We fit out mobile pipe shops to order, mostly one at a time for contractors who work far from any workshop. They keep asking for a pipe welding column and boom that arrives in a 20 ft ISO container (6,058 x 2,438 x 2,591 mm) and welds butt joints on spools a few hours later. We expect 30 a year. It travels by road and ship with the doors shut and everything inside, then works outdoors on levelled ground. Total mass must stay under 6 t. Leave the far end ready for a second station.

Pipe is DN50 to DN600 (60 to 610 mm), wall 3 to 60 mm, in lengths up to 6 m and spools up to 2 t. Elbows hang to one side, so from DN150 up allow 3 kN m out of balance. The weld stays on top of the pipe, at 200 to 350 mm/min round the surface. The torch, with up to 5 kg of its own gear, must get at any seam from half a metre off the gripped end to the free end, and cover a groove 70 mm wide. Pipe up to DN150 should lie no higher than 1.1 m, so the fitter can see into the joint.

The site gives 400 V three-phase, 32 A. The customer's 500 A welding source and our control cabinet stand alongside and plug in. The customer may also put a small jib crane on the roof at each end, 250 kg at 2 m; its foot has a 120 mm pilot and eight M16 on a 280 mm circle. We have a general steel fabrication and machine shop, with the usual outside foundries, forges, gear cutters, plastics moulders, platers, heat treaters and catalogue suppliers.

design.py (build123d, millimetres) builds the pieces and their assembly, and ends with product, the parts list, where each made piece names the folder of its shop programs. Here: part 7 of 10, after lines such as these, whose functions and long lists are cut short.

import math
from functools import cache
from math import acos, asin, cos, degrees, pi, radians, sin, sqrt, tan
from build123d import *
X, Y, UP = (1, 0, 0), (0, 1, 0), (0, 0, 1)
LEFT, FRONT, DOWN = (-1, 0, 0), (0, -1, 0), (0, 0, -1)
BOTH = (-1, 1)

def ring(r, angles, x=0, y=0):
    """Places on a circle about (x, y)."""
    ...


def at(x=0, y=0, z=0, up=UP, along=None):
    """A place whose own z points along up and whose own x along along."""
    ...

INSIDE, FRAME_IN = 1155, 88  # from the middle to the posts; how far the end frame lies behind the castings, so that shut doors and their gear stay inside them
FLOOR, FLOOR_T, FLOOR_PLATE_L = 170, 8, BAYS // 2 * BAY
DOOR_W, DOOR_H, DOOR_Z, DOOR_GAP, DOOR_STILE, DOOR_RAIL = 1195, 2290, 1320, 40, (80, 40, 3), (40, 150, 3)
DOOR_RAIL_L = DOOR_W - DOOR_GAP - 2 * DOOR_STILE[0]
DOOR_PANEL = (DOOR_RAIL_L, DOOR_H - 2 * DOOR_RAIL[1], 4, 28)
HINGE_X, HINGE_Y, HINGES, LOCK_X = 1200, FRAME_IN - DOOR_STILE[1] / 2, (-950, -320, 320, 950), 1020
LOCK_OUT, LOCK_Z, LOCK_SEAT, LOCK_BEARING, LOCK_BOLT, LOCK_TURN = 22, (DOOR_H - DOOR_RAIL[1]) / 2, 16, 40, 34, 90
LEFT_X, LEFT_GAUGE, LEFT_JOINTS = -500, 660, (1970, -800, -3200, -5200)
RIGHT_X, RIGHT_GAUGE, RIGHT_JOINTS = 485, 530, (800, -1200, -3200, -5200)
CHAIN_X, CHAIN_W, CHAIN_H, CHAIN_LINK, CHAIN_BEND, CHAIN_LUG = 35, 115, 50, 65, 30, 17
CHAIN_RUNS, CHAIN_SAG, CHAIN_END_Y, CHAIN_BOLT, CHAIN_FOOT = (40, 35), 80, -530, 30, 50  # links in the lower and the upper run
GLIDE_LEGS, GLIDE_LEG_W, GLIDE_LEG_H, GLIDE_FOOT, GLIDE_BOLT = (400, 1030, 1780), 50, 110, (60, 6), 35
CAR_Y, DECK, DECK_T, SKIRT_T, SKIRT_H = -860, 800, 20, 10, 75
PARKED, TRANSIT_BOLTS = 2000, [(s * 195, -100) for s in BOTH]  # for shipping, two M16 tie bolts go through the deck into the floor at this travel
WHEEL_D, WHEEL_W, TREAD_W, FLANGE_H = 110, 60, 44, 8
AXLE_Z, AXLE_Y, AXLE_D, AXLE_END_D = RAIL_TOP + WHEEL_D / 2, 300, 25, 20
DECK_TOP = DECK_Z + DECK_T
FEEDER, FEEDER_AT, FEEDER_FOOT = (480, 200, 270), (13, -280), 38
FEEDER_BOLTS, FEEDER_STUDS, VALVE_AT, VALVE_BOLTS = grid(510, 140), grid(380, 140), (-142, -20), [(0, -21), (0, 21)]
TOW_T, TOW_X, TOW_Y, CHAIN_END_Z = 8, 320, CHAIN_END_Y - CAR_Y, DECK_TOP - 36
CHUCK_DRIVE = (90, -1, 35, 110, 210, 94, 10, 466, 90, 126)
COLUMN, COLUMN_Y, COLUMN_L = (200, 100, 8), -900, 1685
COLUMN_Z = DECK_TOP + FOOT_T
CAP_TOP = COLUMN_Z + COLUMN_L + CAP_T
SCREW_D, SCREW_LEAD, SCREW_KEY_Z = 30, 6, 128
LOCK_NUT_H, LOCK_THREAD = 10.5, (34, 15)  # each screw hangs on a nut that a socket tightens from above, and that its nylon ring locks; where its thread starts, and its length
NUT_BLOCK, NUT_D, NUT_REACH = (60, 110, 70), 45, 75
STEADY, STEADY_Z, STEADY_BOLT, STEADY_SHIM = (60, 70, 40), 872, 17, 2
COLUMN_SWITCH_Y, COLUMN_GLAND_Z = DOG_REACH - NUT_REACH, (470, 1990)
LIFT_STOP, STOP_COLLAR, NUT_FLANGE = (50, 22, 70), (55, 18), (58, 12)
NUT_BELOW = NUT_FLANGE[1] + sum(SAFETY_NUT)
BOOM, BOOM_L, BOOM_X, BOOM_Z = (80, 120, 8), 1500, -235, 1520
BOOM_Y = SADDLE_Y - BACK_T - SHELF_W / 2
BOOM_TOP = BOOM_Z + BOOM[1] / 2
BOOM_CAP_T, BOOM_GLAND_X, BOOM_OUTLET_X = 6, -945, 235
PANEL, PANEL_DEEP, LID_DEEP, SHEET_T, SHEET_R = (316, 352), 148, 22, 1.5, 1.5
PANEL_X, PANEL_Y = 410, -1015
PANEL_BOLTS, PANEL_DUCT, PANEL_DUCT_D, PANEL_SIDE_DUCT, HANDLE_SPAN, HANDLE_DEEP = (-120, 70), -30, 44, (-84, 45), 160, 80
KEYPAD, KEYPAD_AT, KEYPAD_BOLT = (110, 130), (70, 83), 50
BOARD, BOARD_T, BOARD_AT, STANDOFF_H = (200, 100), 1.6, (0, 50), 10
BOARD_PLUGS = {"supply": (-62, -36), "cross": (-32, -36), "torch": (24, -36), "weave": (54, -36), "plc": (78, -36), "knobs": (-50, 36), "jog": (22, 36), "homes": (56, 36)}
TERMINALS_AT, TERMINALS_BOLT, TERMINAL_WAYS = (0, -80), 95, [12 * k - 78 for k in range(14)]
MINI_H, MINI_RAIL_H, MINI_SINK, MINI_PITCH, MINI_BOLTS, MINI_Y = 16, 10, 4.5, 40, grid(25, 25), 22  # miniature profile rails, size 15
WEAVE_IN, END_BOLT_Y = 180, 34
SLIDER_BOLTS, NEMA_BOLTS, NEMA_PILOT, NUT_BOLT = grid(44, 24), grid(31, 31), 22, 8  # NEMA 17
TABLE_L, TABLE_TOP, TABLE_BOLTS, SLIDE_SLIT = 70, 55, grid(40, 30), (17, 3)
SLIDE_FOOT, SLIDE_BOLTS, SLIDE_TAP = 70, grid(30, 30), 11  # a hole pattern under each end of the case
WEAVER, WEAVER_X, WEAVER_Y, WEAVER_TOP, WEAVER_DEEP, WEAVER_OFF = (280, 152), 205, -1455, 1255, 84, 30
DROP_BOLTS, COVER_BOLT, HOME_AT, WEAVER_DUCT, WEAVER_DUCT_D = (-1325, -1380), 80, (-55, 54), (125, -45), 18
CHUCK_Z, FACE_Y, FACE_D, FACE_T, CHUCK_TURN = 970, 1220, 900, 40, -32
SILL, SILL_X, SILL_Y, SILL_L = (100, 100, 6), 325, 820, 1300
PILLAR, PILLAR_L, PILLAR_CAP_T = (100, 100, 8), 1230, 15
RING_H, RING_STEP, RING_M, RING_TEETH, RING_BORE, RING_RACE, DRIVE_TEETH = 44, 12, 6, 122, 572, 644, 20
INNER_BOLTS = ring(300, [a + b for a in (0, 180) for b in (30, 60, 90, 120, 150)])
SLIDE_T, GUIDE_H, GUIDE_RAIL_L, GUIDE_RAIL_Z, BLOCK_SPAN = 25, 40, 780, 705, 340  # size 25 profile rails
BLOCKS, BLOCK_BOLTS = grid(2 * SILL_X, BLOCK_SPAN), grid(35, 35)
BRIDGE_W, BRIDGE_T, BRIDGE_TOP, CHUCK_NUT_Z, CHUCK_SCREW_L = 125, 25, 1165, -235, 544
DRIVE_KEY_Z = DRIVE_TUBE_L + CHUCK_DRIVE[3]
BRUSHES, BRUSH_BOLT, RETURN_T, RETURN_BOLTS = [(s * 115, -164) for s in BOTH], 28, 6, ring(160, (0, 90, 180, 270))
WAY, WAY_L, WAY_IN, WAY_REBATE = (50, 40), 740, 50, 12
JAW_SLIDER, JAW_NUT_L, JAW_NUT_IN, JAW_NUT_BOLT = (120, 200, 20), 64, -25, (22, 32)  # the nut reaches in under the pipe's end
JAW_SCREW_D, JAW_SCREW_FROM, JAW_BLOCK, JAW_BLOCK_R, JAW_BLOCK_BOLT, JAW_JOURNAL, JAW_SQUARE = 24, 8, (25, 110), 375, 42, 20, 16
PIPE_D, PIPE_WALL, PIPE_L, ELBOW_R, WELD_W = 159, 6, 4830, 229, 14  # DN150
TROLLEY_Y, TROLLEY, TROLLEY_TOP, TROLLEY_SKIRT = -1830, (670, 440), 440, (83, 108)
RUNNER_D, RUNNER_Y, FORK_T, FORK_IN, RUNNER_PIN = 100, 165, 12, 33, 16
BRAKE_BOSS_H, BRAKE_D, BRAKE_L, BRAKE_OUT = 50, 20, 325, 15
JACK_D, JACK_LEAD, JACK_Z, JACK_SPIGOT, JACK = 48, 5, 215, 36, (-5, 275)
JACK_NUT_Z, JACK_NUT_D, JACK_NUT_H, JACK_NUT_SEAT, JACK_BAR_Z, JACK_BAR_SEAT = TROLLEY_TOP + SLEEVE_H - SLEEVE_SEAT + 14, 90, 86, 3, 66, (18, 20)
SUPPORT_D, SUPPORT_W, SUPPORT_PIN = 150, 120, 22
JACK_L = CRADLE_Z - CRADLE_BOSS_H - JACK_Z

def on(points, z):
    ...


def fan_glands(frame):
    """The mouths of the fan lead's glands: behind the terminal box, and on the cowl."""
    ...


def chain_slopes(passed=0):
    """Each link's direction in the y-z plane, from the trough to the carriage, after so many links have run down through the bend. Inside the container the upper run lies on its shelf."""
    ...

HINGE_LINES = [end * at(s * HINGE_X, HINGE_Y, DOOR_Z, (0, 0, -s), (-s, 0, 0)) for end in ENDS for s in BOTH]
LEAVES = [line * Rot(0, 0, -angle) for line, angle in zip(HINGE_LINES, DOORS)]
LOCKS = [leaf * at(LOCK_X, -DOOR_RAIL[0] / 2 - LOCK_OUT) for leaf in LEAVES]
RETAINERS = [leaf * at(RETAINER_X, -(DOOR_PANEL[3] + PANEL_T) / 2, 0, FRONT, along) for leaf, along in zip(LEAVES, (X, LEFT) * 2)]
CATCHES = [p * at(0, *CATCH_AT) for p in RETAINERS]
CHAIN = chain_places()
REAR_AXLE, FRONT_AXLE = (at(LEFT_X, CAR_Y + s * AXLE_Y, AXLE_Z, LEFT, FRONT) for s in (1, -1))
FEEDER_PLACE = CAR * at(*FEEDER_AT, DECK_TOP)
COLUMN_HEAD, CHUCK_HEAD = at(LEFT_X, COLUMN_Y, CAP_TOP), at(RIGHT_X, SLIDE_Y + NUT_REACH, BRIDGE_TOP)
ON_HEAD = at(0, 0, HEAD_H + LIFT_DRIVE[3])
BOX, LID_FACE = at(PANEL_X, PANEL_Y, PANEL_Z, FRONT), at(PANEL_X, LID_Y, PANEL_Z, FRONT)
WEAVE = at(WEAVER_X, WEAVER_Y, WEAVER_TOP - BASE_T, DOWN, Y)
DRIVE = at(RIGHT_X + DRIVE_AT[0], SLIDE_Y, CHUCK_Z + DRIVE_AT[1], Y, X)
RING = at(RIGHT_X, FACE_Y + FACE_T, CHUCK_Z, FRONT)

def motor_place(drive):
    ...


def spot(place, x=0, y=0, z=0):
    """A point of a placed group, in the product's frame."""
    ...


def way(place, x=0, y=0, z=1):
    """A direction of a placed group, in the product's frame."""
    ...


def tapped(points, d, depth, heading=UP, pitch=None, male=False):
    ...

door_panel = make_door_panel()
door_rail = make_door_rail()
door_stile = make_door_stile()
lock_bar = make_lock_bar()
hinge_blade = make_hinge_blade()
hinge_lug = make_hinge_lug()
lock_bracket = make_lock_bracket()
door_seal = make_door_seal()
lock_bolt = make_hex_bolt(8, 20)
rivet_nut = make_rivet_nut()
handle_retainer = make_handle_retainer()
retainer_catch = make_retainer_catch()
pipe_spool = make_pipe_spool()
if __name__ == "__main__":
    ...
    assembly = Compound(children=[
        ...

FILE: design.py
        *[LEAVES[1] * at((DOOR_GAP + DOOR_W) / 2 + s * (DOOR_RAIL_L + DOOR_STILE[0]) / 2, 0, 0, UP, (s, 0, 0)) * door_stile for s in BOTH],  # Door stile
        *[LEAVES[1] * at(0, 0, z) * hinge_blade for z in HINGES],  # Hinge blade
        *[HINGE_LINES[1] * at(0, 0, z) * hinge_lug for z in HINGES],  # Hinge lug
        LEAVES[2] * at(DOOR_GAP + DOOR_STILE[0], DOOR_PANEL[3] / 2, -DOOR_PANEL[1] / 2, FRONT) * door_panel,  # Door panel-3
        *[LEAVES[2] * at((DOOR_GAP + DOOR_W) / 2, 0, s * LOCK_Z) * door_rail for s in BOTH],  # Door rail
        *[LEAVES[2] * at((DOOR_GAP + DOOR_W) / 2 + s * (DOOR_RAIL_L + DOOR_STILE[0]) / 2, 0, 0, UP, (s, 0, 0)) * door_stile for s in BOTH],  # Door stile
        *[LEAVES[2] * at(0, 0, z) * hinge_blade for z in HINGES],  # Hinge blade
        *[HINGE_LINES[2] * at(0, 0, z) * hinge_lug for z in HINGES],  # Hinge lug
        LEAVES[3] * at(DOOR_GAP + DOOR_STILE[0], DOOR_PANEL[3] / 2, -DOOR_PANEL[1] / 2, FRONT) * door_panel,  # Door panel-4
        *[LEAVES[3] * at((DOOR_GAP + DOOR_W) / 2, 0, s * LOCK_Z) * door_rail for s in BOTH],  # Door rail
        *[LEAVES[3] * at((DOOR_GAP + DOOR_W) / 2 + s * (DOOR_RAIL_L + DOOR_STILE[0]) / 2, 0, 0, UP, (s, 0, 0)) * door_stile for s in BOTH],  # Door stile
        *[LEAVES[3] * at(0, 0, z) * hinge_blade for z in HINGES],  # Hinge blade
        *[HINGE_LINES[3] * at(0, 0, z) * hinge_lug for z in HINGES],  # Hinge lug
        *[p * lock_bar for p in LOCKS],  # Lock bar
        *[p * at(0, 0, s * LOCK_Z) * lock_bracket for p in LOCKS for s in BOTH],  # Lock bracket
        *[p * at(k * LOCK_BOLT, LOCK_SEAT, s * LOCK_Z, FRONT) * lock_bolt for p in LOCKS for s in BOTH for k in BOTH],  # Lock bolt
        *[p * at(k * LOCK_BOLT, LOCK_OUT, s * LOCK_Z, Y) * rivet_nut for p in LOCKS for s in BOTH for k in BOTH],  # Rivet nut
        *[p * handle_retainer for p in RETAINERS],  # Handle retainer
        *[p * retainer_catch for p in CATCHES],  # Retainer catch
        *[leaf * door_seal for leaf in LEAVES],  # Door seal
        RING * at(0, 0, FACE_T + WAY[1] + 0.1) * pipe_spool,  # Pipe spool-1
    ])

    BLUE, ORANGE, BLACK, EARTH = "#5468d4 paint", "#c4502c paint", "#2b2b2e rubber", "green and yellow plastic"
    SLIDE_UNIT = "enclosed linear actuator 50 x 42, stroke 150, self-locking lead screw Tr10 x 2, guide for 200 N m, with home switch, stepper motor 0.5 N m, encoder and built-in drive 24 V 0.8 A"

    def hinge(name, base, place, **more):
        return {"name": name, "type": "hinge", "on": base, "moves": name, "at": spot(place), "axis": way(place), **more}

    def slide(name, base, moves, place, axis, span, **more):
        return {"name": name, "type": "slide", "on": base, "moves": moves, "at": spot(place), "axis": axis, "range": list(span), **more}

    def geared(follows, drive, ratio, follower, driver):
        return {"follows": follows, "drive": drive, "ratio": ratio, "between": [follower, driver], "unit": True}

    def rolled(follows, drive, follower, driver):
        return {"follows": follows, "drive": drive, "friction": True, "between": [follower, driver]}

    def stroke(length, now):
        return -length / 2 - now, length / 2 - now

    def port(body, place, sign=1):
        """Where a cable leaves a gland or socket, or (sign -1) enters it."""
        return [[body, spot(place), way(place, 0, 0, sign)], [body, spot(place, 0, 0, 15), way(place, 0, 0, sign)]][::sign]

    def via(body, *points):
        return [[body, list(p)] for p in points]

    def straight(body, heading, *points):
        return [[body, list(p), heading] for p in points]

    def cable(d, finish, *runs):
        """A cable through runs of points; where no direction is given, it follows its neighbours."""
        points = [p for run in runs for p in run]
        heading = lambda k: [round(v, 4) for v in (Vector(points[min(k + 1, len(points) - 1)][1]) - Vector(points[max(k - 1, 0)][1])).normalized()]
        return {"d": d, "finish": finish, "through": [p if len(p) == 3 else [*p, heading(k)] for k, p in enumerate(points)]}

    def chain_lane(start, d, x, turn, lane, up=0):
        """From behind the headstock across the floor at y = turn, along it at x, over the sill and through the energy chain to the carriage."""
        z, x0 = FLOOR + d / 2 + 1, start.position.X
        floor = straight("frame", LEFT, (x0 - 70, turn, z), (x + 70, turn, z)) + straight("frame", FRONT, (x, turn - 80, z), (x, GLIDE_LEGS[0] + 20, z))
        down = [["frame", [CHAIN_X + lane, FRAME_IN + 20, z + 4 + up], FRONT], ["frame", spot(CHAIN[0], -20, -up, lane), FRONT]]
        links = [[f"link {n + 1}", spot(p, CHAIN_LINK / 2, -up, lane), way(p, 1, 0, 0)] for n, p in enumerate(CHAIN) if n % 2 or n >= CHAIN_RUNS[0]]
        return port("frame", start) + floor + down + links + [["carriage", [CHAIN_X + lane, CHAIN_END_Y + 60, CHAIN_END_Z - up], Y]]

    def in_box(x, y, z):
        return spot(BOX, x, y, z)

    def terminal(k, row, sign=1):
        """A way of the terminal strip."""
        return port("boom", BOX * at(TERMINALS_AT[0] + TERMINAL_WAYS[k], TERMINALS_AT[1] + 12 * row, STANDOFF_H + 30), sign)

    def board_plug(name, sign=1):
        """The mouth of a screw terminal at the edge of the head board."""
        x, y = BOARD_PLUGS[name]
        return port("boom", BOX * at(BOARD_AT[0] + x, BOARD_AT[1] + y + (5 if y > 0 else -5), STANDOFF_H + BOARD_T + 4, Y if y > 0 else FRONT), sign)

    def down_the_duct(x, y):
        """From the control box down into the boom."""
        return [["boom", [PANEL_X + PANEL_DUCT + x, BOOM_Y + y, z], DOWN] for z in (BOOM_TOP + 20, BOOM_TOP - 10)]

    def head_lead(k):
        """From the control box through the boom and out of the gland under its tip."""
        x, y = ring(4.5, [90 * k + 45])[0]
        return down_the_duct(x + 8, y) + via("boom", (310, BOOM_Y + 2 * y, BOOM_Z + 3 * x)) + [["boom", [BOOM_OUTLET_X + x, BOOM_Y + y, BOOM_Z - BOOM[1] / 2 + z], DOWN] for z in (14, -34)]

    def to_weaver(y):
        duct = WEAVE * at(WEAVER_DUCT[0] + y, WEAVER_DUCT[1], 0)
        return via("boom", (205 + y, BOOM_Y - 30, 1320)) + via("torch slide", (178 + y, -1190, 1290), (165 + y, -1285, 1315)) + [["torch slide", spot(duct, 0, 0, z), DOWN] for z in (-25, 2)]

    def chain_bends(passed):
        slopes = chain_slopes(passed)
        return [b - a for a, b in zip([180] + slopes, slopes)]

    def run_out(passed):
        """The carriage after so many links of the chain have run down through the bend."""
        links = {f"link {k + 1}": round(now - rest, 3) for k, (now, rest) in enumerate(zip(chain_bends(passed), chain_bends(0))) if k < len(CHAIN) - 15}
        return {"travel": round(CHAIN_LINK * sum(cos(radians(a)) - cos(radians(b)) for a, b in zip(chain_slopes(passed), chain_slopes())), 3), **links}

    def weld_pass(k, steps=8):
        """A stroke of the weaver while the pipe turns on."""
        turn = 360 * k / steps
        return {"chuck": turn, "weave": WELD_OFF + WELD_W / 2 * (-1) ** k, **{f"pipe roller {n}": -turn * PIPE_D / SUPPORT_D for n in (1, 2)}}

    BACK_BEND, SHOW_LINKS, SHOW_LIFT = 5, 17, 60
    WELD_OFF = FACE_Y - WAY[1] - PIPE_L + WELD_W / 2 - WEAVER_Y - run_out(SHOW_LINKS)["travel"]
    FEEDER_INLET = FEEDER_PLACE * at(FEEDER[0] / 2 - 2, 0, FEEDER_FOOT + 70, X)
    VALVE = FEEDER_PLACE * at(*VALVE_AT, FEEDER_FOOT + FEEDER[2])
    TRAVEL = (LEFT_JOINTS[-1] + DECK / 2 + 40 - CAR_Y, LEFT_JOINTS[0] - DECK / 2 - 40 - CAR_Y)
    OVER_CHUCK = 110  # with the boom lifted so far the head passes over the faceplate; on pipe under DN350 the torch works from 350 before the jaws on
    RUNNER_OUT = RUNNER_Y + RUNNER_D / 2 + FLANGE_H
    PUSH = (RIGHT_JOINTS[-1] + RUNNER_OUT - TROLLEY_Y, SILL_Y - PILLAR_CAP_T - RUNNER_OUT - TROLLEY_Y)
    STOWED = {"travel": PARKED, "brake 1": 720, "brake 2": 720, "trolley": PUSH[1]}  # carriage and trolley on the inner sections
    TRAVEL_GEAR, LIFT_GEAR, CHUCK_GEAR = REAR_AXLE, (COLUMN_HEAD * ON_HEAD, CHUCK_HEAD * ON_HEAD), DRIVE * at(0, 0, DRIVE_KEY_Z)
    FAN_PORTS = [CHUCK_GEAR * motor_place(CHUCK_DRIVE) * p for p in fan_glands(CHUCK_DRIVE[8])]

    product = {
        "name": "Containerised pipe welding column and boom",
        "yearly": 30,
        "pieces": {
            "Corner casting": {"bought": "container corner casting ISO 1161, right hand", "material": "cast steel", "finish": BLUE, "grams": 11000},
            "Left corner casting": {"bought": "container corner casting ISO 1161, left hand", "material": "cast steel", "finish": BLUE, "grams": 11000},
            "Door sill": {"folder": "door_sill", "material": "mild steel S235", "finish": BLUE},
            "Bottom side rail": {"folder": "bottom_side_rail", "material": "mild steel S235", "finish": BLUE},
            "Floor joist": {"folder": "floor_joist", "material": "mild steel S235", "finish": BLUE},
            "Corner post": {"folder": "corner_post", "material": "mild steel S235", "finish": BLUE},
            "Left floor plate": {"folder": "left_floor_plate", "material": "mild steel S235", "finish": "#77736e paint"},
            "Track pad": {"folder": "track_pad", "material": "mild steel S235", "finish": BLUE},
            "Right floor plate": {"folder": "right_floor_plate", "material": "mild steel S235", "finish": "#77736e paint"},
            "Post pad": {"folder": "post_pad", "material": "mild steel S235", "finish": BLUE},
            "Anchor pad": {"folder": "anchor_pad", "material": "mild steel S235", "finish": BLUE},
            "Middle floor plate": {"folder": "middle_floor_plate", "material": "mild steel S235", "finish": "#77736e paint"},
            "Wall panel": {"folder": "wall_panel", "material": "mild steel S235", "finish": "#6f807f paint"},
            "Top side rail": {"folder": "top_side_rail", "material": "mild steel S235", "finish": BLUE},
            "Door header": {"folder": "door_header", "material": "mild steel S235", "finish": BLUE},
            "Door lintel": {"folder": "door_lintel", "material": "mild steel S235", "finish": BLUE},
            "Lock keeper": {"bought": "cam keeper for container lock bar, forged", "material": "mild steel S235", "finish": BLUE, "grams": 580},
            "Crane post": {"folder": "crane_post", "material": "mild steel S235", "finish": "#d9b012 paint"},
            "Post plate": {"folder": "post_plate", "material": "mild steel S235", "finish": "#d9b012 paint"},
            "Roof beam": {"folder": "roof_beam", "material": "mild steel S235", "finish": "#6f807f paint"},
            "Roof panel": {"folder": "roof_panel", "material": "mild steel S235", "finish": "#6f807f paint"},
            "Crane roof panel": {"folder": "crane_roof_panel", "material": "mild steel S235", "finish": "#6f807f paint"},
            "Lashing ring": {"bought": "weld-on lashing ring with clip, 10 kN", "material": "steel", "finish": ORANGE, "grams": 300},
            "Crane seat pad": {"folder": "seat_pad", "material": "mild steel S235", "finish": "#6f807f paint"},
            "Crane seat screw": {"bought": "ISO4762 M16x45"},
            "Crane seat base": {"folder": "seat_base", "material": "mild steel S235", "finish": ORANGE},
            "Crane seat flange": {"folder": "seat_flange", "material": "mild steel S235", "finish": ORANGE},
            "Wall strap": {"folder": "wall_strap", "material": "mild steel S235", "finish": "#6f807f paint"},
            "Mains cabinet": {"bought": "distribution cabinet 600 x 700 x 250, IP55, 400 V 32 A, with inlet, main isolator, residual current device, breakers and earth bar", "material": "mild steel", "finish": "#a9a79c paint", "grams": 30000},
            "Lighting box": {"bought": "lighting distribution box 400 x 300 x 200, IP55, 230 V 6 A, with breaker, switch and earth bar", "material": "mild steel", "finish": "#b5b2a4 paint", "grams": 8500},
            "Wall box bolt": {"bought": "ISO4017 M8x20"},
            "Post foot bolt": {"bought": "ISO4017 M12x35"},
            "Post head bolt": {"bought": "ISO4017 M12x30"},
            "Base beam": {"folder": "base_beam", "material": "mild steel S235", "finish": BLUE},
            "Cross beam": {"folder": "cross_beam", "material": "mild steel S235", "finish": BLUE},
            "Tube cap": {"folder": "tube_cap", "material": "mild steel S235", "finish": BLUE},
            "Foot lug": {"folder": "foot_lug", "material": "mild steel S235", "finish": BLUE},
            "Pillar": {"folder": "pillar", "material": "mild steel S235", "finish": BLUE},
            "Pillar gusset": {"folder": "pillar_gusset", "material": "mild steel S235", "finish": BLUE},
            "Scooped plate": {"folder": "scooped_plate", "material": "mild steel S235", "finish": BLUE},
            "Lift bridge": {"folder": "lift_bridge", "material": "structural steel S355", "finish": BLUE},
            "Lift stop": {"folder": "lift_stop", "material": "mild steel S235", "finish": BLUE},
            "Eye bolt": {"bought": "lifting eye bolt DIN 580 M16", "material": "steel", "finish": BLUE, "grams": 280, "threads": tapped([(0, 0, 0)], 16, 27, DOWN, male=True)},
            "Limit switch": {"bought": "inductive proximity switch 40 x 26 x 12, range 4, 24 V PNP", "material": "PBT", "finish": "#3f8fae plastic", "grams": 45},
            "Switch screw": {"bought": "ISO4762 M4x16"},
            "Profile rail": {"bought": "profile rail size 25, 780 long", "material": "bearing steel", "finish": "ground steel", "grams": 2500},
            "Rail screw": {"bought": "ISO4762 M6x20"},
            "Rail block": {"bought": "ball carriage for profile rail size 25, 26.5 kN", "material": "bearing steel", "finish": "ground steel", "grams": 510, "threads": tapped(on(BLOCK_BOLTS, GUIDE_H), 6, 12, DOWN)},
            "Chuck slide": {"folder": "chuck_slide", "material": "structural steel S355", "finish": BLUE},
            "Drive boss": {"folder": "drive_boss", "material": "mild steel S235", "finish": BLUE},
            "Drive tube": {"folder": "drive_tube", "material": "mild steel S235", "finish": BLUE},
            "Drive flange": {"folder": "drive_flange", "material": "mild steel S235", "finish": BLUE},
            "Bearing 6207 inner ring": {"bought": "ball bearing 6207-2RS, 35 x 72 x 17", "material": "bearing steel", "finish": "steel"},
            "Bearing 6207 outer ring": {"bought": "ball bearing 6207-2RS, 35 x 72 x 17", "material": "bearing steel", "finish": "steel"},
            "Drive tube screw": {"bought": "ISO4762 M10x40"},
            "Pinion shaft": {"folder": "pinion_shaft", "material": "steel C45", "finish": "steel"},
            "Key 12x32": {"bought": "parallel key DIN 6885 A 12 x 8 x 32", "material": "steel C45", "finish": "steel"},
            "Chuck pinion": {"folder": "chuck_pinion", "material": "steel C45", "finish": "steel"},
            "Key 10x100": {"bought": "parallel key DIN 6885 A 10 x 8 x 100", "material": "steel C45", "finish": "steel"},
            "Chuck gearbox": {"bought": "worm gearbox 090, 40:1, with 2.75:1 first stage and IEC 90S brake motor 1.1 kW 1420 rpm 400 V, with encoder and forced cooling IC416", "material": "aluminium", "finish": BLUE, "grams": 17000},
            "Chuck worm wheel": {"bought": "worm gearbox 090, 40:1, with 2.75:1 first stage and IEC 90S brake motor 1.1 kW 1420 rpm 400 V, with encoder and forced cooling IC416", "material": "bronze", "finish": "bronze", "grams": 4500},
            "Chuck worm": {"bought": "worm gearbox 090, 40:1, with 2.75:1 first stage and IEC 90S brake motor 1.1 kW 1420 rpm 400 V, with encoder and forced cooling IC416", "material": "steel", "finish": "steel", "grams": 2000},
            "Chuck motor": {"bought": "worm gearbox 090, 40:1, with 2.75:1 first stage and IEC 90S brake motor 1.1 kW 1420 rpm 400 V, with encoder and forced cooling IC416", "material": "aluminium", "finish": "#1d5a96 paint", "grams": 12000},
            "Chuck motor cowl": {"bought": "worm gearbox 090, 40:1, with 2.75:1 first stage and IEC 90S brake motor 1.1 kW 1420 rpm 400 V, with encoder and forced cooling IC416", "material": "mild steel", "finish": "#1d5a96 paint", "grams": 300},
            "Chuck rotor": {"bought": "worm gearbox 090, 40:1, with 2.75:1 first stage and IEC 90S brake motor 1.1 kW 1420 rpm 400 V, with encoder and forced cooling IC416", "material": "steel", "finish": "steel", "grams": 3600},
            "Chuck drive screw": {"bought": "ISO4762 M10x25"},
            "Pinion shaft shim": {"bought": "shim ring DIN 988 35 x 45 x 2", "material": "steel", "finish": "steel", "grams": 10},
            "Pinion shaft circlip": {"bought": "shaft circlip DIN 471 35 x 1.5, groove 33 x 1.6", "material": "spring steel", "finish": "blackened spring steel", "grams": 4.1},
            "Brush holder": {"bought": "welding earth brush 32 x 40, 300 A, sprung, in an insulated holder", "material": "bakelite", "finish": "brown plastic", "grams": 180, "threads": tapped([(0, s * BRUSH_BOLT, 0) for s in BOTH], 6, 16)},
            "Brush": {"bought": "welding earth brush 32 x 40, 300 A, sprung, in an insulated holder", "material": "copper", "finish": "copper", "grams": 270},
            "Brush screw": {"bought": "ISO4762 M6x35"},
            "Block screw": {"bought": "ISO4762 M6x35"},
            "Dog arm": {"folder": "dog_arm", "material": "mild steel S235", "finish": BLUE},
            "Dog bolt": {"bought": "ISO4017 M10x35"},
            "Dog nut": {"bought": "ISO4032 M10"},
            "Dog arm screw": {"bought": "ISO4762 M8x35"},
            "Nut block": {"folder": "nut_block", "material": "mild steel S235", "finish": "blackened steel"},
            "Chuck lift nut": {"bought": "trapezoidal lead screw Tr30 x 6, 710 long, end machined, with bronze nut and safety nut", "material": "bronze", "finish": "bronze", "grams": 1150, "threads": tapped([(0, 0, -NUT_BELOW)], SCREW_D, NUT_BLOCK[2] + NUT_BELOW, UP, SCREW_LEAD)},
            "Nut set screw": {"bought": "ISO4026 M8x16"},
            "Nut block screw": {"bought": "ISO4762 M12x45"},
            "Faceplate": {"folder": "faceplate", "material": "structural steel S355", "finish": "#857b72 steel"},
            "Return ring": {"folder": "return_ring", "material": "copper", "finish": "copper"},
            "Return ring screw": {"bought": "ISO4762 M8x20"},
            "Ring gear": {"bought": "slewing ring, four-point contact, sealed, 572 x 744 x 56, external gear module 6, 122 teeth", "material": "alloy steel 42CrMo4", "finish": "steel", "grams": 30000},
            "Ring race": {"bought": "slewing ring, four-point contact, sealed, 572 x 744 x 56, external gear module 6, 122 teeth", "material": "alloy steel 42CrMo4", "finish": "steel", "grams": 23000, "threads": tapped(on(INNER_BOLTS, -RING_H - RING_STEP), 12, 26)},
            "Ring gear screw": {"bought": "ISO4762 M12x50"},

            "Jaw way": {"folder": "jaw_way", "material": "steel C45", "finish": "ground steel"},
            "Way screw": {"bought": "ISO4762 M10x45"},
            "Jaw nut": {"folder": "jaw_nut", "material": "steel C45", "finish": "steel", "threads": tapped([(0, 0, WAY[1] / 2)], JAW_SCREW_D, JAW_NUT_L, X)},
            "Jaw screw": {"folder": "jaw_screw", "material": "steel C45", "finish": "blackened steel", "threads": tapped([(0, 0, JAW_SCREW_FROM)], JAW_SCREW_D, JAW_BLOCK_R - 14 - JAW_SCREW_FROM, male=True)},
            "Jaw block": {"folder": "jaw_block", "material": "mild steel S235", "finish": "#8c3a32 paint"},
            "Jaw block screw": {"bought": "ISO4762 M10x45"},
            "Circlip": {"bought": "shaft circlip DIN 471 20 x 1.2, groove 19 x 1.3", "material": "spring steel", "finish": "blackened spring steel", "grams": 1.3},
            "Jaw slider": {"folder": "jaw_slider", "material": "structural steel S355", "finish": "#6b625b steel"},
            "Jaw bolt": {"bought": "ISO4762 M16x45"},
            "Jaw slider bolt": {"bought": "ISO10642 M16x45"},
            "Jaw": {"folder": "jaw", "material": "steel C45", "finish": "steel"},
            "Jaw washer": {"bought": "ISO7089 M16"},
            "Ring race screw": {"bought": "ISO4762 M12x45"},
            "Pinion guard": {"folder": "pinion_guard", "material": "steel DC01", "finish": BLUE},
            "Guard front": {"folder": "guard_front", "material": "steel DC01", "finish": BLUE},
            "Guard screw": {"bought": "ISO7380 M6x12"},
            "Chuck lift screw": {"bought": "trapezoidal lead screw Tr30 x 6, 710 long, end machined, with bronze nut and safety nut", "material": "steel C45", "finish": "steel", "threads": tapped([(0, 0, 0)], SCREW_D, CHUCK_SCREW_L, DOWN, SCREW_LEAD, True) + tapped([(0, 0, LOCK_THREAD[0])], 25, LOCK_THREAD[1], UP, 1.5, True)},
            "Bearing head": {"folder": "bearing_head", "material": "mild steel S235", "finish": BLUE},
            "Bearing 6205 inner ring": {"bought": "BEARING 6205"},
            "Bearing 6205 outer ring": {"bought": "BEARING 6205"},
            "Lift thrust housing washer": {"bought": "thrust ball bearing 51205, 25 x 47 x 15", "material": "bearing steel 100Cr6", "finish": "ground steel", "grams": 40.7},
            "Lift thrust balls": {"bought": "thrust ball bearing 51205, 25 x 47 x 15", "material": "bearing steel 100Cr6 balls in a pressed steel cage", "finish": "bright steel", "grams": 27.5},
            "Lift thrust shaft washer": {"bought": "thrust ball bearing 51205, 25 x 47 x 15", "material": "bearing steel 100Cr6", "finish": "ground steel", "grams": 41.8},
            "Lock nut": {"bought": "self-locking bearing nut GUK with nylon insert, M25 x 1.5", "material": "steel", "finish": "steel", "grams": 40, "threads": tapped([(0, 0, 0)], 25, LOCK_NUT_H, UP, 1.5)},
            "Key 8x63": {"bought": "parallel key DIN 6885 A 8 x 7 x 63", "material": "steel C45", "finish": "steel"},
            "Lift gearbox": {"bought": "worm gearbox 050, 15:1, with IEC 80 B5 brake motor 0.75 kW 1400 rpm 400 V, brake 8 N m, with encoder", "material": "aluminium", "finish": "#dcdedc paint", "grams": 2200},
            "Lift worm wheel": {"bought": "worm gearbox 050, 15:1, with IEC 80 B5 brake motor 0.75 kW 1400 rpm 400 V, brake 8 N m, with encoder", "material": "bronze", "finish": "bronze", "grams": 900},
            "Lift worm": {"bought": "worm gearbox 050, 15:1, with IEC 80 B5 brake motor 0.75 kW 1400 rpm 400 V, brake 8 N m, with encoder", "material": "steel", "finish": "steel", "grams": 400},
            "Lift motor": {"bought": "worm gearbox 050, 15:1, with IEC 80 B5 brake motor 0.75 kW 1400 rpm 400 V, brake 8 N m, with encoder", "material": "aluminium", "finish": "#dcdedc paint", "grams": 10000},
            "Lift motor cowl": {"bought": "worm gearbox 050, 15:1, with IEC 80 B5 brake motor 0.75 kW 1400 rpm 400 V, brake 8 N m, with encoder", "material": "mild steel", "finish": "#dcdedc paint", "grams": 300},
            "Lift rotor": {"bought": "worm gearbox 050, 15:1, with IEC 80 B5 brake motor 0.75 kW 1400 rpm 400 V, brake 8 N m, with encoder", "material": "steel", "finish": "steel", "grams": 2400},
            "Lift drive screw": {"bought": "ISO4762 M8x70"},
            "Stop collar": {"bought": "threaded clamping collar Tr30 x 6, 55 x 18", "material": "steel", "finish": "blackened steel", "grams": 230, "threads": tapped([(0, 0, 0)], SCREW_D, STOP_COLLAR[1], UP, SCREW_LEAD)},
            "Anchor bolt": {"bought": "ISO4017 M16x40"},
            "Terminal box": {"bought": "terminal box 190 x 140 x 80, IP65, with two-tier terminals 500 V in two parted rows, an earth bar and twelve glands with one- and two-hole seals", "material": "aluminium", "finish": "light grey paint", "grams": 1900},
            "Connection box": {"bought": "terminal box 480 x 240 x 160, IP65, with parted terminal rails for 400 V and 24 V, an earth bar, twelve glands and three keyed 24-pole sockets 500 V 16 A", "material": "aluminium", "finish": "light grey paint", "grams": 9000},
            "Weld coupler": {"bought": "insulated bulkhead with three welding cable couplers 500 A and a gas quick coupling", "material": "bakelite", "finish": "black plastic", "grams": 2600},
            "Stop station": {"bought": "emergency stop box 70 x 70, IP65, with two break contacts 24 V 2 A and a gland", "material": "PC", "finish": "yellow plastic", "grams": 140, "threads": tapped([(0, 0, 52)], 22, 16, DOWN, 1.5)},
            "Box screw": {"bought": "ISO4762 M6x12"},
            "Earth terminal": {"bought": "earth lug for M6, crimped, up to 6 mm2", "material": "copper", "finish": "tin", "grams": 2},
            "Earth lock washer": {"bought": "spring lock washer M6, DIN 127 B, 6.1 x 11.8 x 1.6", "material": "spring steel", "finish": "zinc steel", "grams": 0.9},
            "Earth screw": {"bought": "ISO4762 M6x10"},
            "Wide stand bar": {"folder": "wide_stand_bar", "material": "mild steel S235", "finish": BLUE},
            "Stand leg": {"folder": "stand_leg", "material": "mild steel S235", "finish": BLUE},
            "Stand pad": {"folder": "stand_pad", "material": "mild steel S235", "finish": BLUE},
            "Trough strap": {"folder": "trough_strap", "material": "mild steel S235", "finish": BLUE},
            "Inner rail": {"folder": "inner_rail", "material": "structural steel S355", "finish": BLUE},
            "End tie": {"folder": "end_tie", "material": "mild steel S235", "finish": BLUE},
            "Wide tie": {"folder": "wide_tie", "material": "mild steel S235", "finish": BLUE},
            "Long rail": {"folder": "long_rail", "material": "structural steel S355", "finish": BLUE},
            "Long rail web": {"folder": "long_rail_web", "material": "structural steel S355", "finish": BLUE},
            "Rail": {"folder": "rail", "material": "structural steel S355", "finish": BLUE},
            "Rail web": {"folder": "rail_web", "material": "structural steel S355", "finish": BLUE},
            "Track bolt": {"bought": "ISO4017 M10x40"},
            "Track floor bolt": {"bought": "ISO4017 M10x50"},
            "End stop": {"folder": "end_stop", "material": "mild steel S235", "finish": BLUE},
            "Stop bolt": {"bought": "ISO4017 M10x20"},
            "Stop floor bolt": {"bought": "ISO4017 M10x35"},
            "Narrow stand bar": {"folder": "narrow_stand_bar", "material": "mild steel S235", "finish": BLUE},
            "Narrow tie": {"folder": "narrow_tie", "material": "mild steel S235", "finish": BLUE},
            "Short rail web": {"folder": "short_rail_web", "material": "structural steel S355", "finish": BLUE},
            "Track dog bolt": {"bought": "ISO4017 M10x60"},
            "Trough": {"folder": "trough", "material": "mild steel S235", "finish": BLUE},
            "Chain pad": {"folder": "chain_pad", "material": "mild steel S235", "finish": BLUE},
            "Trough screw": {"bought": "ISO7380 M6x10"},
            "Trolley deck": {"folder": "trolley_deck", "material": "mild steel S235", "finish": BLUE},
            "Wheel fork": {"folder": "wheel_fork", "material": "mild steel S235", "finish": BLUE},
            "Trolley end": {"folder": "trolley_end", "material": "mild steel S235", "finish": BLUE},
            "Trolley side": {"folder": "trolley_side", "material": "mild steel S235", "finish": BLUE},
            "Jack sleeve": {"folder": "jack_sleeve", "material": "mild steel S235", "finish": BLUE},
            "Sleeve gusset": {"folder": "sleeve_gusset", "material": "mild steel S235", "finish": BLUE},
            "Brake boss": {"folder": "brake_boss", "material": "mild steel S235", "finish": BLUE, "threads": tapped([(0, 0, 0)], BRAKE_D, BRAKE_BOSS_H)},
            "Trolley wheel": {"folder": "trolley_wheel", "material": "steel C45", "finish": "steel"},
            "Wheel pin": {"folder": "wheel_pin", "material": "steel C45", "finish": "steel"},
            "Bearing 6204 inner ring": {"bought": "BEARING 6204"},
            "Bearing 6204 outer ring": {"bought": "BEARING 6204"},
            "Wheel nut": {"bought": "ISO4032 M16"},
            "Brake screw": {"folder": "brake_screw", "material": "steel C45", "finish": "zinc steel", "threads": tapped([(0, 0, 200)], BRAKE_D, BRAKE_L - 220, male=True)},
            "Handwheel": {"bought": "spoked handwheel DIN 950, 100, bore 12", "material": "cast iron", "finish": "chrome", "grams": 420, "threads": tapped([(6, 0, 8)], 6, 8, X)},
            "Handwheel set screw": {"bought": "ISO4026 M6x8"},
            "Jack thrust housing washer": {"bought": "thrust ball bearing 51110, 50 x 70 x 14", "material": "bearing steel 100Cr6", "finish": "ground steel", "grams": 59.2},
            "Jack thrust balls": {"bought": "thrust ball bearing 51110, 50 x 70 x 14", "material": "bearing steel 100Cr6 balls in a pressed steel cage", "finish": "bright steel", "grams": 40.0},
            "Jack thrust shaft washer": {"bought": "thrust ball bearing 51110, 50 x 70 x 14", "material": "bearing steel 100Cr6", "finish": "ground steel", "grams": 60.8},
            "Jack nut": {"folder": "jack_nut", "material": "phosphor bronze", "finish": "bronze", "threads": tapped([(0, 0, 0)], JACK_D, JACK_NUT_H, UP, JACK_LEAD)},
            "Jack bar": {"folder": "jack_bar", "material": "steel C45", "finish": "blackened steel"},
            "Jack screw": {"folder": "jack_screw", "material": "steel C45", "finish": "steel", "threads": tapped([(0, 0, 0)], JACK_D, JACK_L, UP, JACK_LEAD, True)},
            "Jack key": {"bought": "ISO4026 M10x40"},
            "Jack key nut": {"bought": "ISO4032 M10"},
            "Cradle floor": {"folder": "cradle_floor", "material": "mild steel S235", "finish": BLUE},
            "Cradle boss": {"folder": "cradle_boss", "material": "mild steel S235", "finish": BLUE},
            "Cradle side": {"folder": "cradle_side", "material": "mild steel S235", "finish": BLUE},
            "Cradle end": {"folder": "cradle_end", "material": "mild steel S235", "finish": BLUE},
            "Cradle screw": {"bought": "ISO4762 M16x45"},
            "Pipe roller": {"folder": "pipe_roller", "material": "steel C45", "finish": "steel"},
            "Pipe roller pin": {"folder": "pipe_roller_pin", "material": "steel C45", "finish": "steel"},
            "Pipe roller circlip": {"bought": "shaft circlip DIN 471 25 x 1.2, groove 23.9 x 1.3", "material": "spring steel", "finish": "blackened spring steel", "grams": 1.9},
            "Deck": {"folder": "deck", "material": "mild steel S235", "finish": BLUE},
            "Axle beam": {"folder": "axle_beam", "material": "mild steel S235", "finish": BLUE},
            "End skirt": {"folder": "end_skirt", "material": "mild steel S235", "finish": BLUE},
            "Side skirt": {"folder": "side_skirt", "material": "mild steel S235", "finish": BLUE},
            "Switch shelf": {"folder": "switch_shelf", "material": "mild steel S235", "finish": BLUE},
            "Deck grommet": {"bought": "rubber cable grommet for a hole of 24, 20 long", "material": "rubber EPDM", "finish": "black rubber", "grams": 6},
            "Axle": {"folder": "axle", "material": "steel C45", "finish": "steel"},
            "Travel gearbox": {"bought": "worm gearbox 050, 100:1, with 3:1 first stage and IEC 71 B14 motor 0.37 kW 1370 rpm 400 V, with encoder", "material": "aluminium", "finish": "#dcdedc paint", "grams": 3600},
            "Travel worm wheel": {"bought": "worm gearbox 050, 100:1, with 3:1 first stage and IEC 71 B14 motor 0.37 kW 1370 rpm 400 V, with encoder", "material": "bronze", "finish": "bronze", "grams": 900},
            "Travel worm": {"bought": "worm gearbox 050, 100:1, with 3:1 first stage and IEC 71 B14 motor 0.37 kW 1370 rpm 400 V, with encoder", "material": "steel", "finish": "steel", "grams": 500},
            "Travel motor": {"bought": "worm gearbox 050, 100:1, with 3:1 first stage and IEC 71 B14 motor 0.37 kW 1370 rpm 400 V, with encoder", "material": "aluminium", "finish": "#1d5a96 paint", "grams": 4400},
            "Travel motor cowl": {"bought": "worm gearbox 050, 100:1, with 3:1 first stage and IEC 71 B14 motor 0.37 kW 1370 rpm 400 V, with encoder", "material": "mild steel", "finish": "#1d5a96 paint", "grams": 300},
            "Travel rotor": {"bought": "worm gearbox 050, 100:1, with 3:1 first stage and IEC 71 B14 motor 0.37 kW 1370 rpm 400 V, with encoder", "material": "steel", "finish": "steel", "grams": 1500},
            "Torque plate": {"folder": "torque_plate", "material": "mild steel S235", "finish": BLUE},
            "Travel drive screw": {"bought": "ISO4762 M8x25"},
            "Pillow block": {"bought": "pillow block UCP205 with grub screw, shaft 25", "material": "cast iron", "finish": "#2b4f8f paint", "grams": 715},
            "Pillow insert": {"bought": "pillow block UCP205 with grub screw, shaft 25", "material": "bearing steel", "finish": "steel", "grams": 86, "threads": tapped([(0, -AXLE_D / 2, 18)], 6, 4.35, FRONT)},
            "Grub screw": {"bought": "ISO4026 M6x6"},
            "Key 6x40": {"bought": "parallel key DIN 6885 A 6 x 6 x 40", "material": "steel C45", "finish": "steel"},
            "Carriage wheel": {"folder": "carriage_wheel", "material": "steel C45", "finish": "steel"},
            "Pillow bolt": {"bought": "ISO4017 M12x35"},
            "Torque plate screw": {"bought": "ISO4762 M8x35"},
            "Column": {"folder": "column", "material": "mild steel S235", "finish": BLUE, "threads": tapped([(-COLUMN[0] / 2, 15, COLUMN_GLAND_Z[1] - COLUMN_Z)], 25, COLUMN[2], X, 1.5) + tapped([(-60, COLUMN[1] / 2, COLUMN_GLAND_Z[0] - COLUMN_Z)], 25, COLUMN[2], FRONT, 1.5)},
            "Column foot": {"folder": "column_foot", "material": "mild steel S235", "finish": BLUE},
            "Column cap": {"folder": "column_cap", "material": "mild steel S235", "finish": BLUE},
            "Column bolt": {"bought": "ISO4017 M16x40"},
            "Guide strip": {"folder": "guide_strip", "material": "steel C45", "finish": "#ddd3ab steel"},
            "Strip screw": {"bought": "ISO4762 M8x16"},
            "Screw steady": {"folder": "screw_steady", "material": "mild steel S235", "finish": "#3f7fae paint"},
            "Steady bush": {"bought": "sintered bronze bush 20 x 25 x 30", "material": "sintered bronze", "finish": "bronze", "grams": 36},
            "Steady screw": {"bought": "ISO4762 M12x25"},
            "Boom lift nut": {"bought": "trapezoidal lead screw Tr30 x 6, 1360 long, ends machined, with bronze nut and safety nut", "material": "bronze", "finish": "bronze", "grams": 1150, "threads": tapped([(0, 0, -NUT_BELOW)], SCREW_D, NUT_BLOCK[2] + NUT_BELOW, UP, SCREW_LEAD)},
            "Saddle back": {"folder": "saddle_back", "material": "mild steel S235", "finish": BLUE},
            "Guide stud": {"bought": "grooved track roller 60, groove 15, sealed, on an M16 stud", "material": "bearing steel", "finish": "blackened steel", "grams": 140, "threads": tapped([(0, 0, 0)], 16, 18, DOWN, male=True)},
            "Guide roller": {"bought": "grooved track roller 60, groove 15, sealed, on an M16 stud", "material": "bearing steel", "finish": "steel", "grams": 720},
            "Saddle shelf": {"folder": "saddle_shelf", "material": "mild steel S235", "finish": BLUE},
            "Shelf screw": {"bought": "ISO4762 M8x35"},
            "Pinion bush": {"bought": "flanged bronze bush 16 x 20 x 15, flange 24 x 2", "material": "sintered bronze", "finish": "bronze", "grams": 15},
            "Saddle nut screw": {"bought": "ISO4762 M12x40"},
            "Boom lift screw": {"bought": "trapezoidal lead screw Tr30 x 6, 1360 long, ends machined, with bronze nut and safety nut", "material": "steel C45", "finish": "steel", "threads": tapped([(0, 0, 0)], SCREW_D, CAP_TOP - STEADY_Z - STEADY[2] - 1, DOWN, SCREW_LEAD, True) + tapped([(0, 0, LOCK_THREAD[0])], 25, LOCK_THREAD[1], UP, 1.5, True)},
            "Cable gland": {"bought": "cable gland M25 x 1.5, cable 11 to 17", "material": "PA6", "finish": "grey plastic", "grams": 22, "threads": tapped([(0, 0, 0)], 25, 8, DOWN, 1.5, True)},
            "Boom roller": {"folder": "boom_roller", "material": "steel C45", "finish": "steel"},
            "Boom roller pin": {"folder": "boom_roller_pin", "material": "steel C45", "finish": "steel"},
            "Bearing 6002 inner ring": {"bought": "BEARING 6002"},
            "Bearing 6002 outer ring": {"bought": "BEARING 6002"},
            "Boom pad": {"folder": "boom_pad", "material": "acetal (POM)", "finish": "white plastic"},
            "Reach pinion": {"folder": "reach_pinion", "material": "steel C45", "finish": "steel"},
            "Boom": {"folder": "boom", "material": "mild steel S235", "finish": BLUE, "threads": tapped([(x - BOOM_X, 0, -BOOM[1] / 2) for x in (BOOM_GLAND_X, BOOM_OUTLET_X)], 25, BOOM[2], UP, 1.5)},
            "Boom cap": {"folder": "boom_cap", "material": "mild steel S235", "finish": BLUE},
            "Tray post": {"folder": "tray_post", "material": "mild steel S235", "finish": BLUE},
            "Cable tray": {"folder": "cable_tray", "material": "mild steel S235", "finish": BLUE},
            "Rack": {"folder": "rack", "material": "steel C45", "finish": "blackened steel"},
            "Rack screw": {"bought": "ISO7380 M6x30"},
            "Saddle front": {"folder": "saddle_front", "material": "mild steel S235", "finish": BLUE},
            "Knob boss": {"folder": "knob_boss", "material": "mild steel S235", "finish": BLUE},
            "Front screw": {"bought": "ISO4762 M8x30"},
            "Pin keeper": {"folder": "pin_keeper", "material": "mild steel S235", "finish": BLUE},
            "Keeper screw": {"bought": "ISO4762 M8x25"},
            "Roller set screw": {"bought": "ISO4026 M8x50"},
            "Roller lock nut": {"bought": "ISO4032 M8"},
            "Clamp knob": {"bought": "knurled thumb screw DIN 464 M10 x 40", "material": "steel", "finish": "blackened steel", "grams": 125, "threads": tapped([(0, 0, 0)], 10, 40, DOWN, male=True)},
            "Slide hanger": {"folder": "slide_hanger", "material": "mild steel S235", "finish": BLUE},
            "Slide case": {"bought": SLIDE_UNIT, "material": "aluminium", "finish": "#c9cbca paint", "grams": 1150, "threads": tapped([(s * SLIDE_FOOT + x, y, 0) for s in BOTH for x, y in SLIDE_BOLTS], 5, SLIDE_TAP)},
            "Slide table": {"bought": SLIDE_UNIT, "material": "aluminium", "finish": "aluminium", "grams": 400, "threads": tapped(on(TABLE_BOLTS, TABLE_TOP), 5, SLIDE_TAP, DOWN)},
            "Slide motor": {"bought": SLIDE_UNIT, "material": "aluminium", "finish": "#a4a6a6 paint", "grams": 480},
            "Slide foot screw": {"bought": "ISO4762 M5x16"},
            "Mini rail screw": {"bought": "ISO4762 M3x12"},
            "Mini block": {"bought": "long ball carriage for miniature profile rail size 15, 6.37 kN", "material": "bearing steel", "finish": "ground steel", "grams": 92, "threads": tapped(on(MINI_BOLTS, MINI_H), 3, 4, DOWN)},
            "Slide end": {"folder": "slide_end", "material": "aluminium 6061-T6", "finish": "aluminium"},
            "Buffer": {"bought": "push-in rubber buffer 12 x 10, for a hole of 6", "material": "rubber EPDM", "finish": "black rubber", "grams": 2},
            "Stepper screw": {"bought": "ISO4762 M3x20"},
            "Slider": {"folder": "slider", "material": "aluminium 6061-T6", "finish": "aluminium"},
            "Nut screw": {"bought": "ISO4762 M3x10"},
            "Slider screw": {"bought": "ISO4762 M3x25"},
            "Slide end screw": {"bought": "ISO4762 M5x16"},
            "Hanger screw": {"bought": "ISO4762 M8x16"},
            "Head arm": {"folder": "head_arm", "material": "mild steel S235", "finish": "zinc steel"},
            "Arm screw": {"bought": "ISO4762 M5x20"},
            "Weaver plate": {"folder": "weaver_plate", "material": "aluminium 6061-T6", "finish": "#f1f0e6 paint"},
            "Drop plate": {"folder": "drop_plate", "material": "aluminium 6061-T6", "finish": "aluminium"},
            "Drop screw": {"bought": "ISO10642 M5x20"},
            "Weaver grommet": {"bought": "rubber cable grommet for a hole of 18, 10 long", "material": "rubber EPDM", "finish": "black rubber", "grams": 3},
            "Weave rail": {"bought": "miniature profile rail size 15, 172 long", "material": "bearing steel", "finish": "ground steel", "grams": 182},
            "Weave stepper": {"bought": "lead screw stepper motor NEMA 17 x 58 with encoder and built-in drive 24 V 0.8 A, Tr8 x 8, 191 long, with brass nut", "material": "aluminium", "finish": "#55585c paint", "grams": 290, "threads": tapped(on(NEMA_BOLTS, 0), 3, 6)},
            "Weave screw": {"bought": "lead screw stepper motor NEMA 17 x 58 with encoder and built-in drive 24 V 0.8 A, Tr8 x 8, 191 long, with brass nut", "material": "stainless steel", "finish": "stainless steel", "grams": 125, "threads": tapped([(0, 0, -3)], 8, WEAVE_IN + 8, DOWN, 8, True)},
            "Weave nut": {"bought": "lead screw stepper motor NEMA 17 x 58 with encoder and built-in drive 24 V 0.8 A, Tr8 x 8, 191 long, with brass nut", "material": "brass", "finish": "brass", "grams": 14, "threads": tapped([(0, 0, -3.5)], 8, 15, UP, 8)},
            "Home flag": {"folder": "home_flag", "material": "mild steel S235", "finish": "zinc steel"},
            "Flag screw": {"bought": "ISO4762 M4x10"},
            "Weaver shoe": {"folder": "weaver_shoe", "material": "aluminium 6061-T6", "finish": "aluminium"},
            "Torch rod": {"folder": "torch_rod", "material": "steel C45", "finish": "zinc steel"},
            "Shoe set screw": {"bought": "ISO4026 M8x20"},
            "Torch clamp": {"folder": "torch_clamp", "material": "aluminium 6061-T6", "finish": "aluminium"},
            "Clamp set screw": {"bought": "ISO4026 M8x12"},
            "Shoe screw": {"bought": "ISO4762 M5x25"},
            "Weaver cover": {"folder": "weaver_cover", "material": "aluminium 5052-H32", "finish": "#f1f0e6 paint"},
            "Cover screw": {"bought": "ISO7380 M4x8"},
            "Torch neck": {"bought": "gas-cooled CO2 welding torch 500 A, insulated swan neck 16, Euro plug", "material": "copper", "finish": "#8d8d8a plastic", "grams": 220},
            "Torch grip": {"bought": "gas-cooled CO2 welding torch 500 A, insulated swan neck 16, Euro plug", "material": "PA6", "finish": "#7fa6cf plastic", "grams": 380},
            "Clamp screw": {"bought": "ISO4762 M5x30"},
            "Torch nozzle": {"bought": "push-on gas nozzle 16 with contact tip for 1.2 wire", "material": "copper", "finish": "#f3ead0 nickel", "grams": 150},
            "Control box": {"folder": "control_box", "material": "steel DC01", "finish": "#f4f5f3 paint"},
            "Standoff": {"bought": "STANDOFF M3x10"},
            "Clinch nut": {"bought": "CLINCH M4"},
            "Earth stud": {"bought": "STUD M6x12"},
            "Earth nut": {"bought": "ISO4032 M6"},
            "Bow handle": {"bought": "bow handle 160, bar 10, tapped M5", "material": "steel", "finish": "chrome", "grams": 130, "threads": tapped([(s * HANDLE_SPAN / 2, 0, 0) for s in BOTH], 5, 12)},
            "Handle screw": {"bought": "ISO4762 M5x10"},
            "Box foot": {"folder": "box_foot", "material": "mild steel S235", "finish": "zinc steel"},
            "Control box screw": {"bought": "ISO4017 M8x16"},
            "Duct bushing": {"bought": "rubber cable grommet for a hole of 44, 16 long", "material": "rubber EPDM", "finish": "black rubber", "grams": 9},
            "Side bushing": {"bought": "rubber cable grommet for a 14 hole", "material": "rubber EPDM", "finish": "black rubber", "grams": 1},
            "Head board": {"folder": "head_board", "material": "FR4", "finish": "green"},
            "Board screw": {"bought": "ISO4762 M3x10"},
            "Terminal strip": {"bought": "terminal strip, 28 ways, 2.5 mm2, 24 A", "material": "PA6", "finish": "grey plastic", "grams": 190},
            "Control lid": {"folder": "control_lid", "material": "steel DC01", "finish": "#f4f5f3 paint"},
            "Pilot lamp": {"bought": "white lens for a 22 mm pilot lamp", "material": "PA6", "finish": "white plastic", "grams": 20, "threads": tapped([(0, 0, 0)], 22, 14, DOWN, 1.5, True)},
            "Speed knob": {"bought": "blue knob with 22 mm collar", "material": "PA6", "finish": "#4f78c8 plastic", "grams": 20, "threads": tapped([(0, 0, 0)], 22, 14, DOWN, 1.5, True)},
            "Width knob": {"bought": "red knob with 22 mm collar", "material": "PA6", "finish": "#d8566a plastic", "grams": 20, "threads": tapped([(0, 0, 0)], 22, 14, DOWN, 1.5, True)},
            "Selector": {"bought": "selector head 22 mm, three positions", "material": "PA6", "finish": "black plastic", "grams": 20, "threads": tapped([(0, 0, 0)], 22, 14, DOWN, 1.5, True)},
            "Start button": {"bought": "flush head 22 mm, green, spring return", "material": "PA6", "finish": "#2fa38a plastic", "grams": 20, "threads": tapped([(0, 0, 0)], 22, 14, DOWN, 1.5, True)},
            "Stop button": {"bought": "flush head 22 mm, red, spring return", "material": "PA6", "finish": "#d04a4a plastic", "grams": 20, "threads": tapped([(0, 0, 0)], 22, 14, DOWN, 1.5, True)},
            "Emergency stop": {"bought": "mushroom head 40, 22 mm, latching, twist to release", "material": "PA6", "finish": "#d8282e plastic", "grams": 20, "threads": tapped([(0, 0, 0)], 22, 14, DOWN, 1.5, True)},
            "Lamp holder": {"bought": "LED module 24 V 0.5 W for a 22 mm pilot lamp, with ring nut and screw terminals", "material": "PA6", "finish": "black plastic", "grams": 30, "threads": tapped([(0, 0, -SHEET_T)], 22, 13.5, DOWN, 1.5)},
            "Potentiometer": {"bought": "potentiometer 10 k for a 22 mm collar, with ring nut and screw terminals", "material": "PA6", "finish": "black plastic", "grams": 30, "threads": tapped([(0, 0, -SHEET_T)], 22, 13.5, DOWN, 1.5)},
            "Contact block": {"bought": "contact block, two poles, 24 V 2 A, for a 22 mm button, with ring nut and screw terminals", "material": "PA6", "finish": "black plastic", "grams": 30, "threads": tapped([(0, 0, -SHEET_T)], 22, 13.5, DOWN, 1.5)},
            "Keypad": {"bought": "operator keypad with display, 24 V, RS-485, 110 x 130", "material": "ABS", "finish": "#d9d9d2 plastic", "grams": 160, "threads": tapped([(0, s * KEYPAD_BOLT, 0) for s in BOTH], 4, 9)},
            "Feeder case": {"bought": "wire feeder 500 A, four rolls, 24 V 80 W, with 200 mm spool", "material": "mild steel", "finish": "#52b4e6 paint", "grams": 7000, "threads": tapped([(VALVE_AT[0] + x, VALVE_AT[1] + y, FEEDER_FOOT + FEEDER[2]) for x, y in VALVE_BOLTS], 4, 2, DOWN)},
            "Feeder skid": {"bought": "wire feeder 500 A, four rolls, 24 V 80 W, with 200 mm spool", "material": "PA6", "finish": "black plastic", "grams": 1200},
            "Feeder drive": {"bought": "wire feeder 500 A, four rolls, 24 V 80 W, with 200 mm spool", "material": "aluminium", "finish": "aluminium", "grams": 8600},
            "Gas valve": {"bought": "shielding gas solenoid valve 24 V 7 W", "material": "brass", "finish": "white plastic", "grams": 220},
            "Deck screw": {"bought": "ISO4762 M8x20"},
            "Chain foot": {"bought": "fixed end bracket for energy chain 38 x 82", "material": "PA6-GF30", "finish": "black plastic", "grams": 110},
            "Chain bracket screw": {"bought": "ISO4762 M5x14"},
            "Chain head": {"bought": "moving end bracket for energy chain 38 x 82", "material": "mild steel S235", "finish": "blackened steel", "grams": 440, "threads": tapped([(0, DECK_TOP - CHAIN_END_Z, s * CHAIN_BOLT) for s in BOTH], 5, 6, FRONT)},
            "Tow plate": {"folder": "tow_plate", "material": "mild steel S235", "finish": BLUE},
            "Chain link": {"bought": "energy chain link, 38 x 82 inside, pitch 65, radius 125", "material": "PA6-GF30", "finish": "black plastic", "grams": 125},
            "Door panel": {"folder": "door_panel", "material": "mild steel S235", "finish": "#8fa3a3 paint"},
            "Door rail": {"folder": "door_rail", "material": "mild steel S235", "finish": "#8fa3a3 paint"},
            "Door stile": {"folder": "door_stile", "material": "mild steel S235", "finish": "#8fa3a3 paint"},
            "Lock bar": {"bought": "container lock bar 30 with cams, handle and two bearing brackets", "material": "mild steel S235", "finish": "#8fa3a3 paint", "grams": 5300},
            "Lock bracket": {"bought": "container lock bar 30 with cams, handle and two bearing brackets", "material": "mild steel S235", "finish": "#8fa3a3 paint", "grams": 600},
            "Door seal": {"bought": "container door gasket, one frame for a leaf", "material": "rubber EPDM", "finish": "black rubber", "grams": 480},
            "Hinge blade": {"bought": "weld-on container door hinge, forged, pin 16", "material": "mild steel S235", "finish": "#8fa3a3 paint", "grams": 620},
            "Hinge lug": {"bought": "weld-on container door hinge, forged, pin 16", "material": "mild steel S235", "finish": BLUE, "grams": 330},
            "Floor bearer": {"folder": "floor_bearer", "material": "mild steel S235", "finish": BLUE},
            "Roof closure": {"folder": "roof_closure", "material": "mild steel S235", "finish": BLUE},
            "Sill rail": {"folder": "sill_rail", "material": "structural steel S355", "finish": BLUE},
            "Parking rail": {"folder": "parking_rail", "material": "structural steel S355", "finish": BLUE},
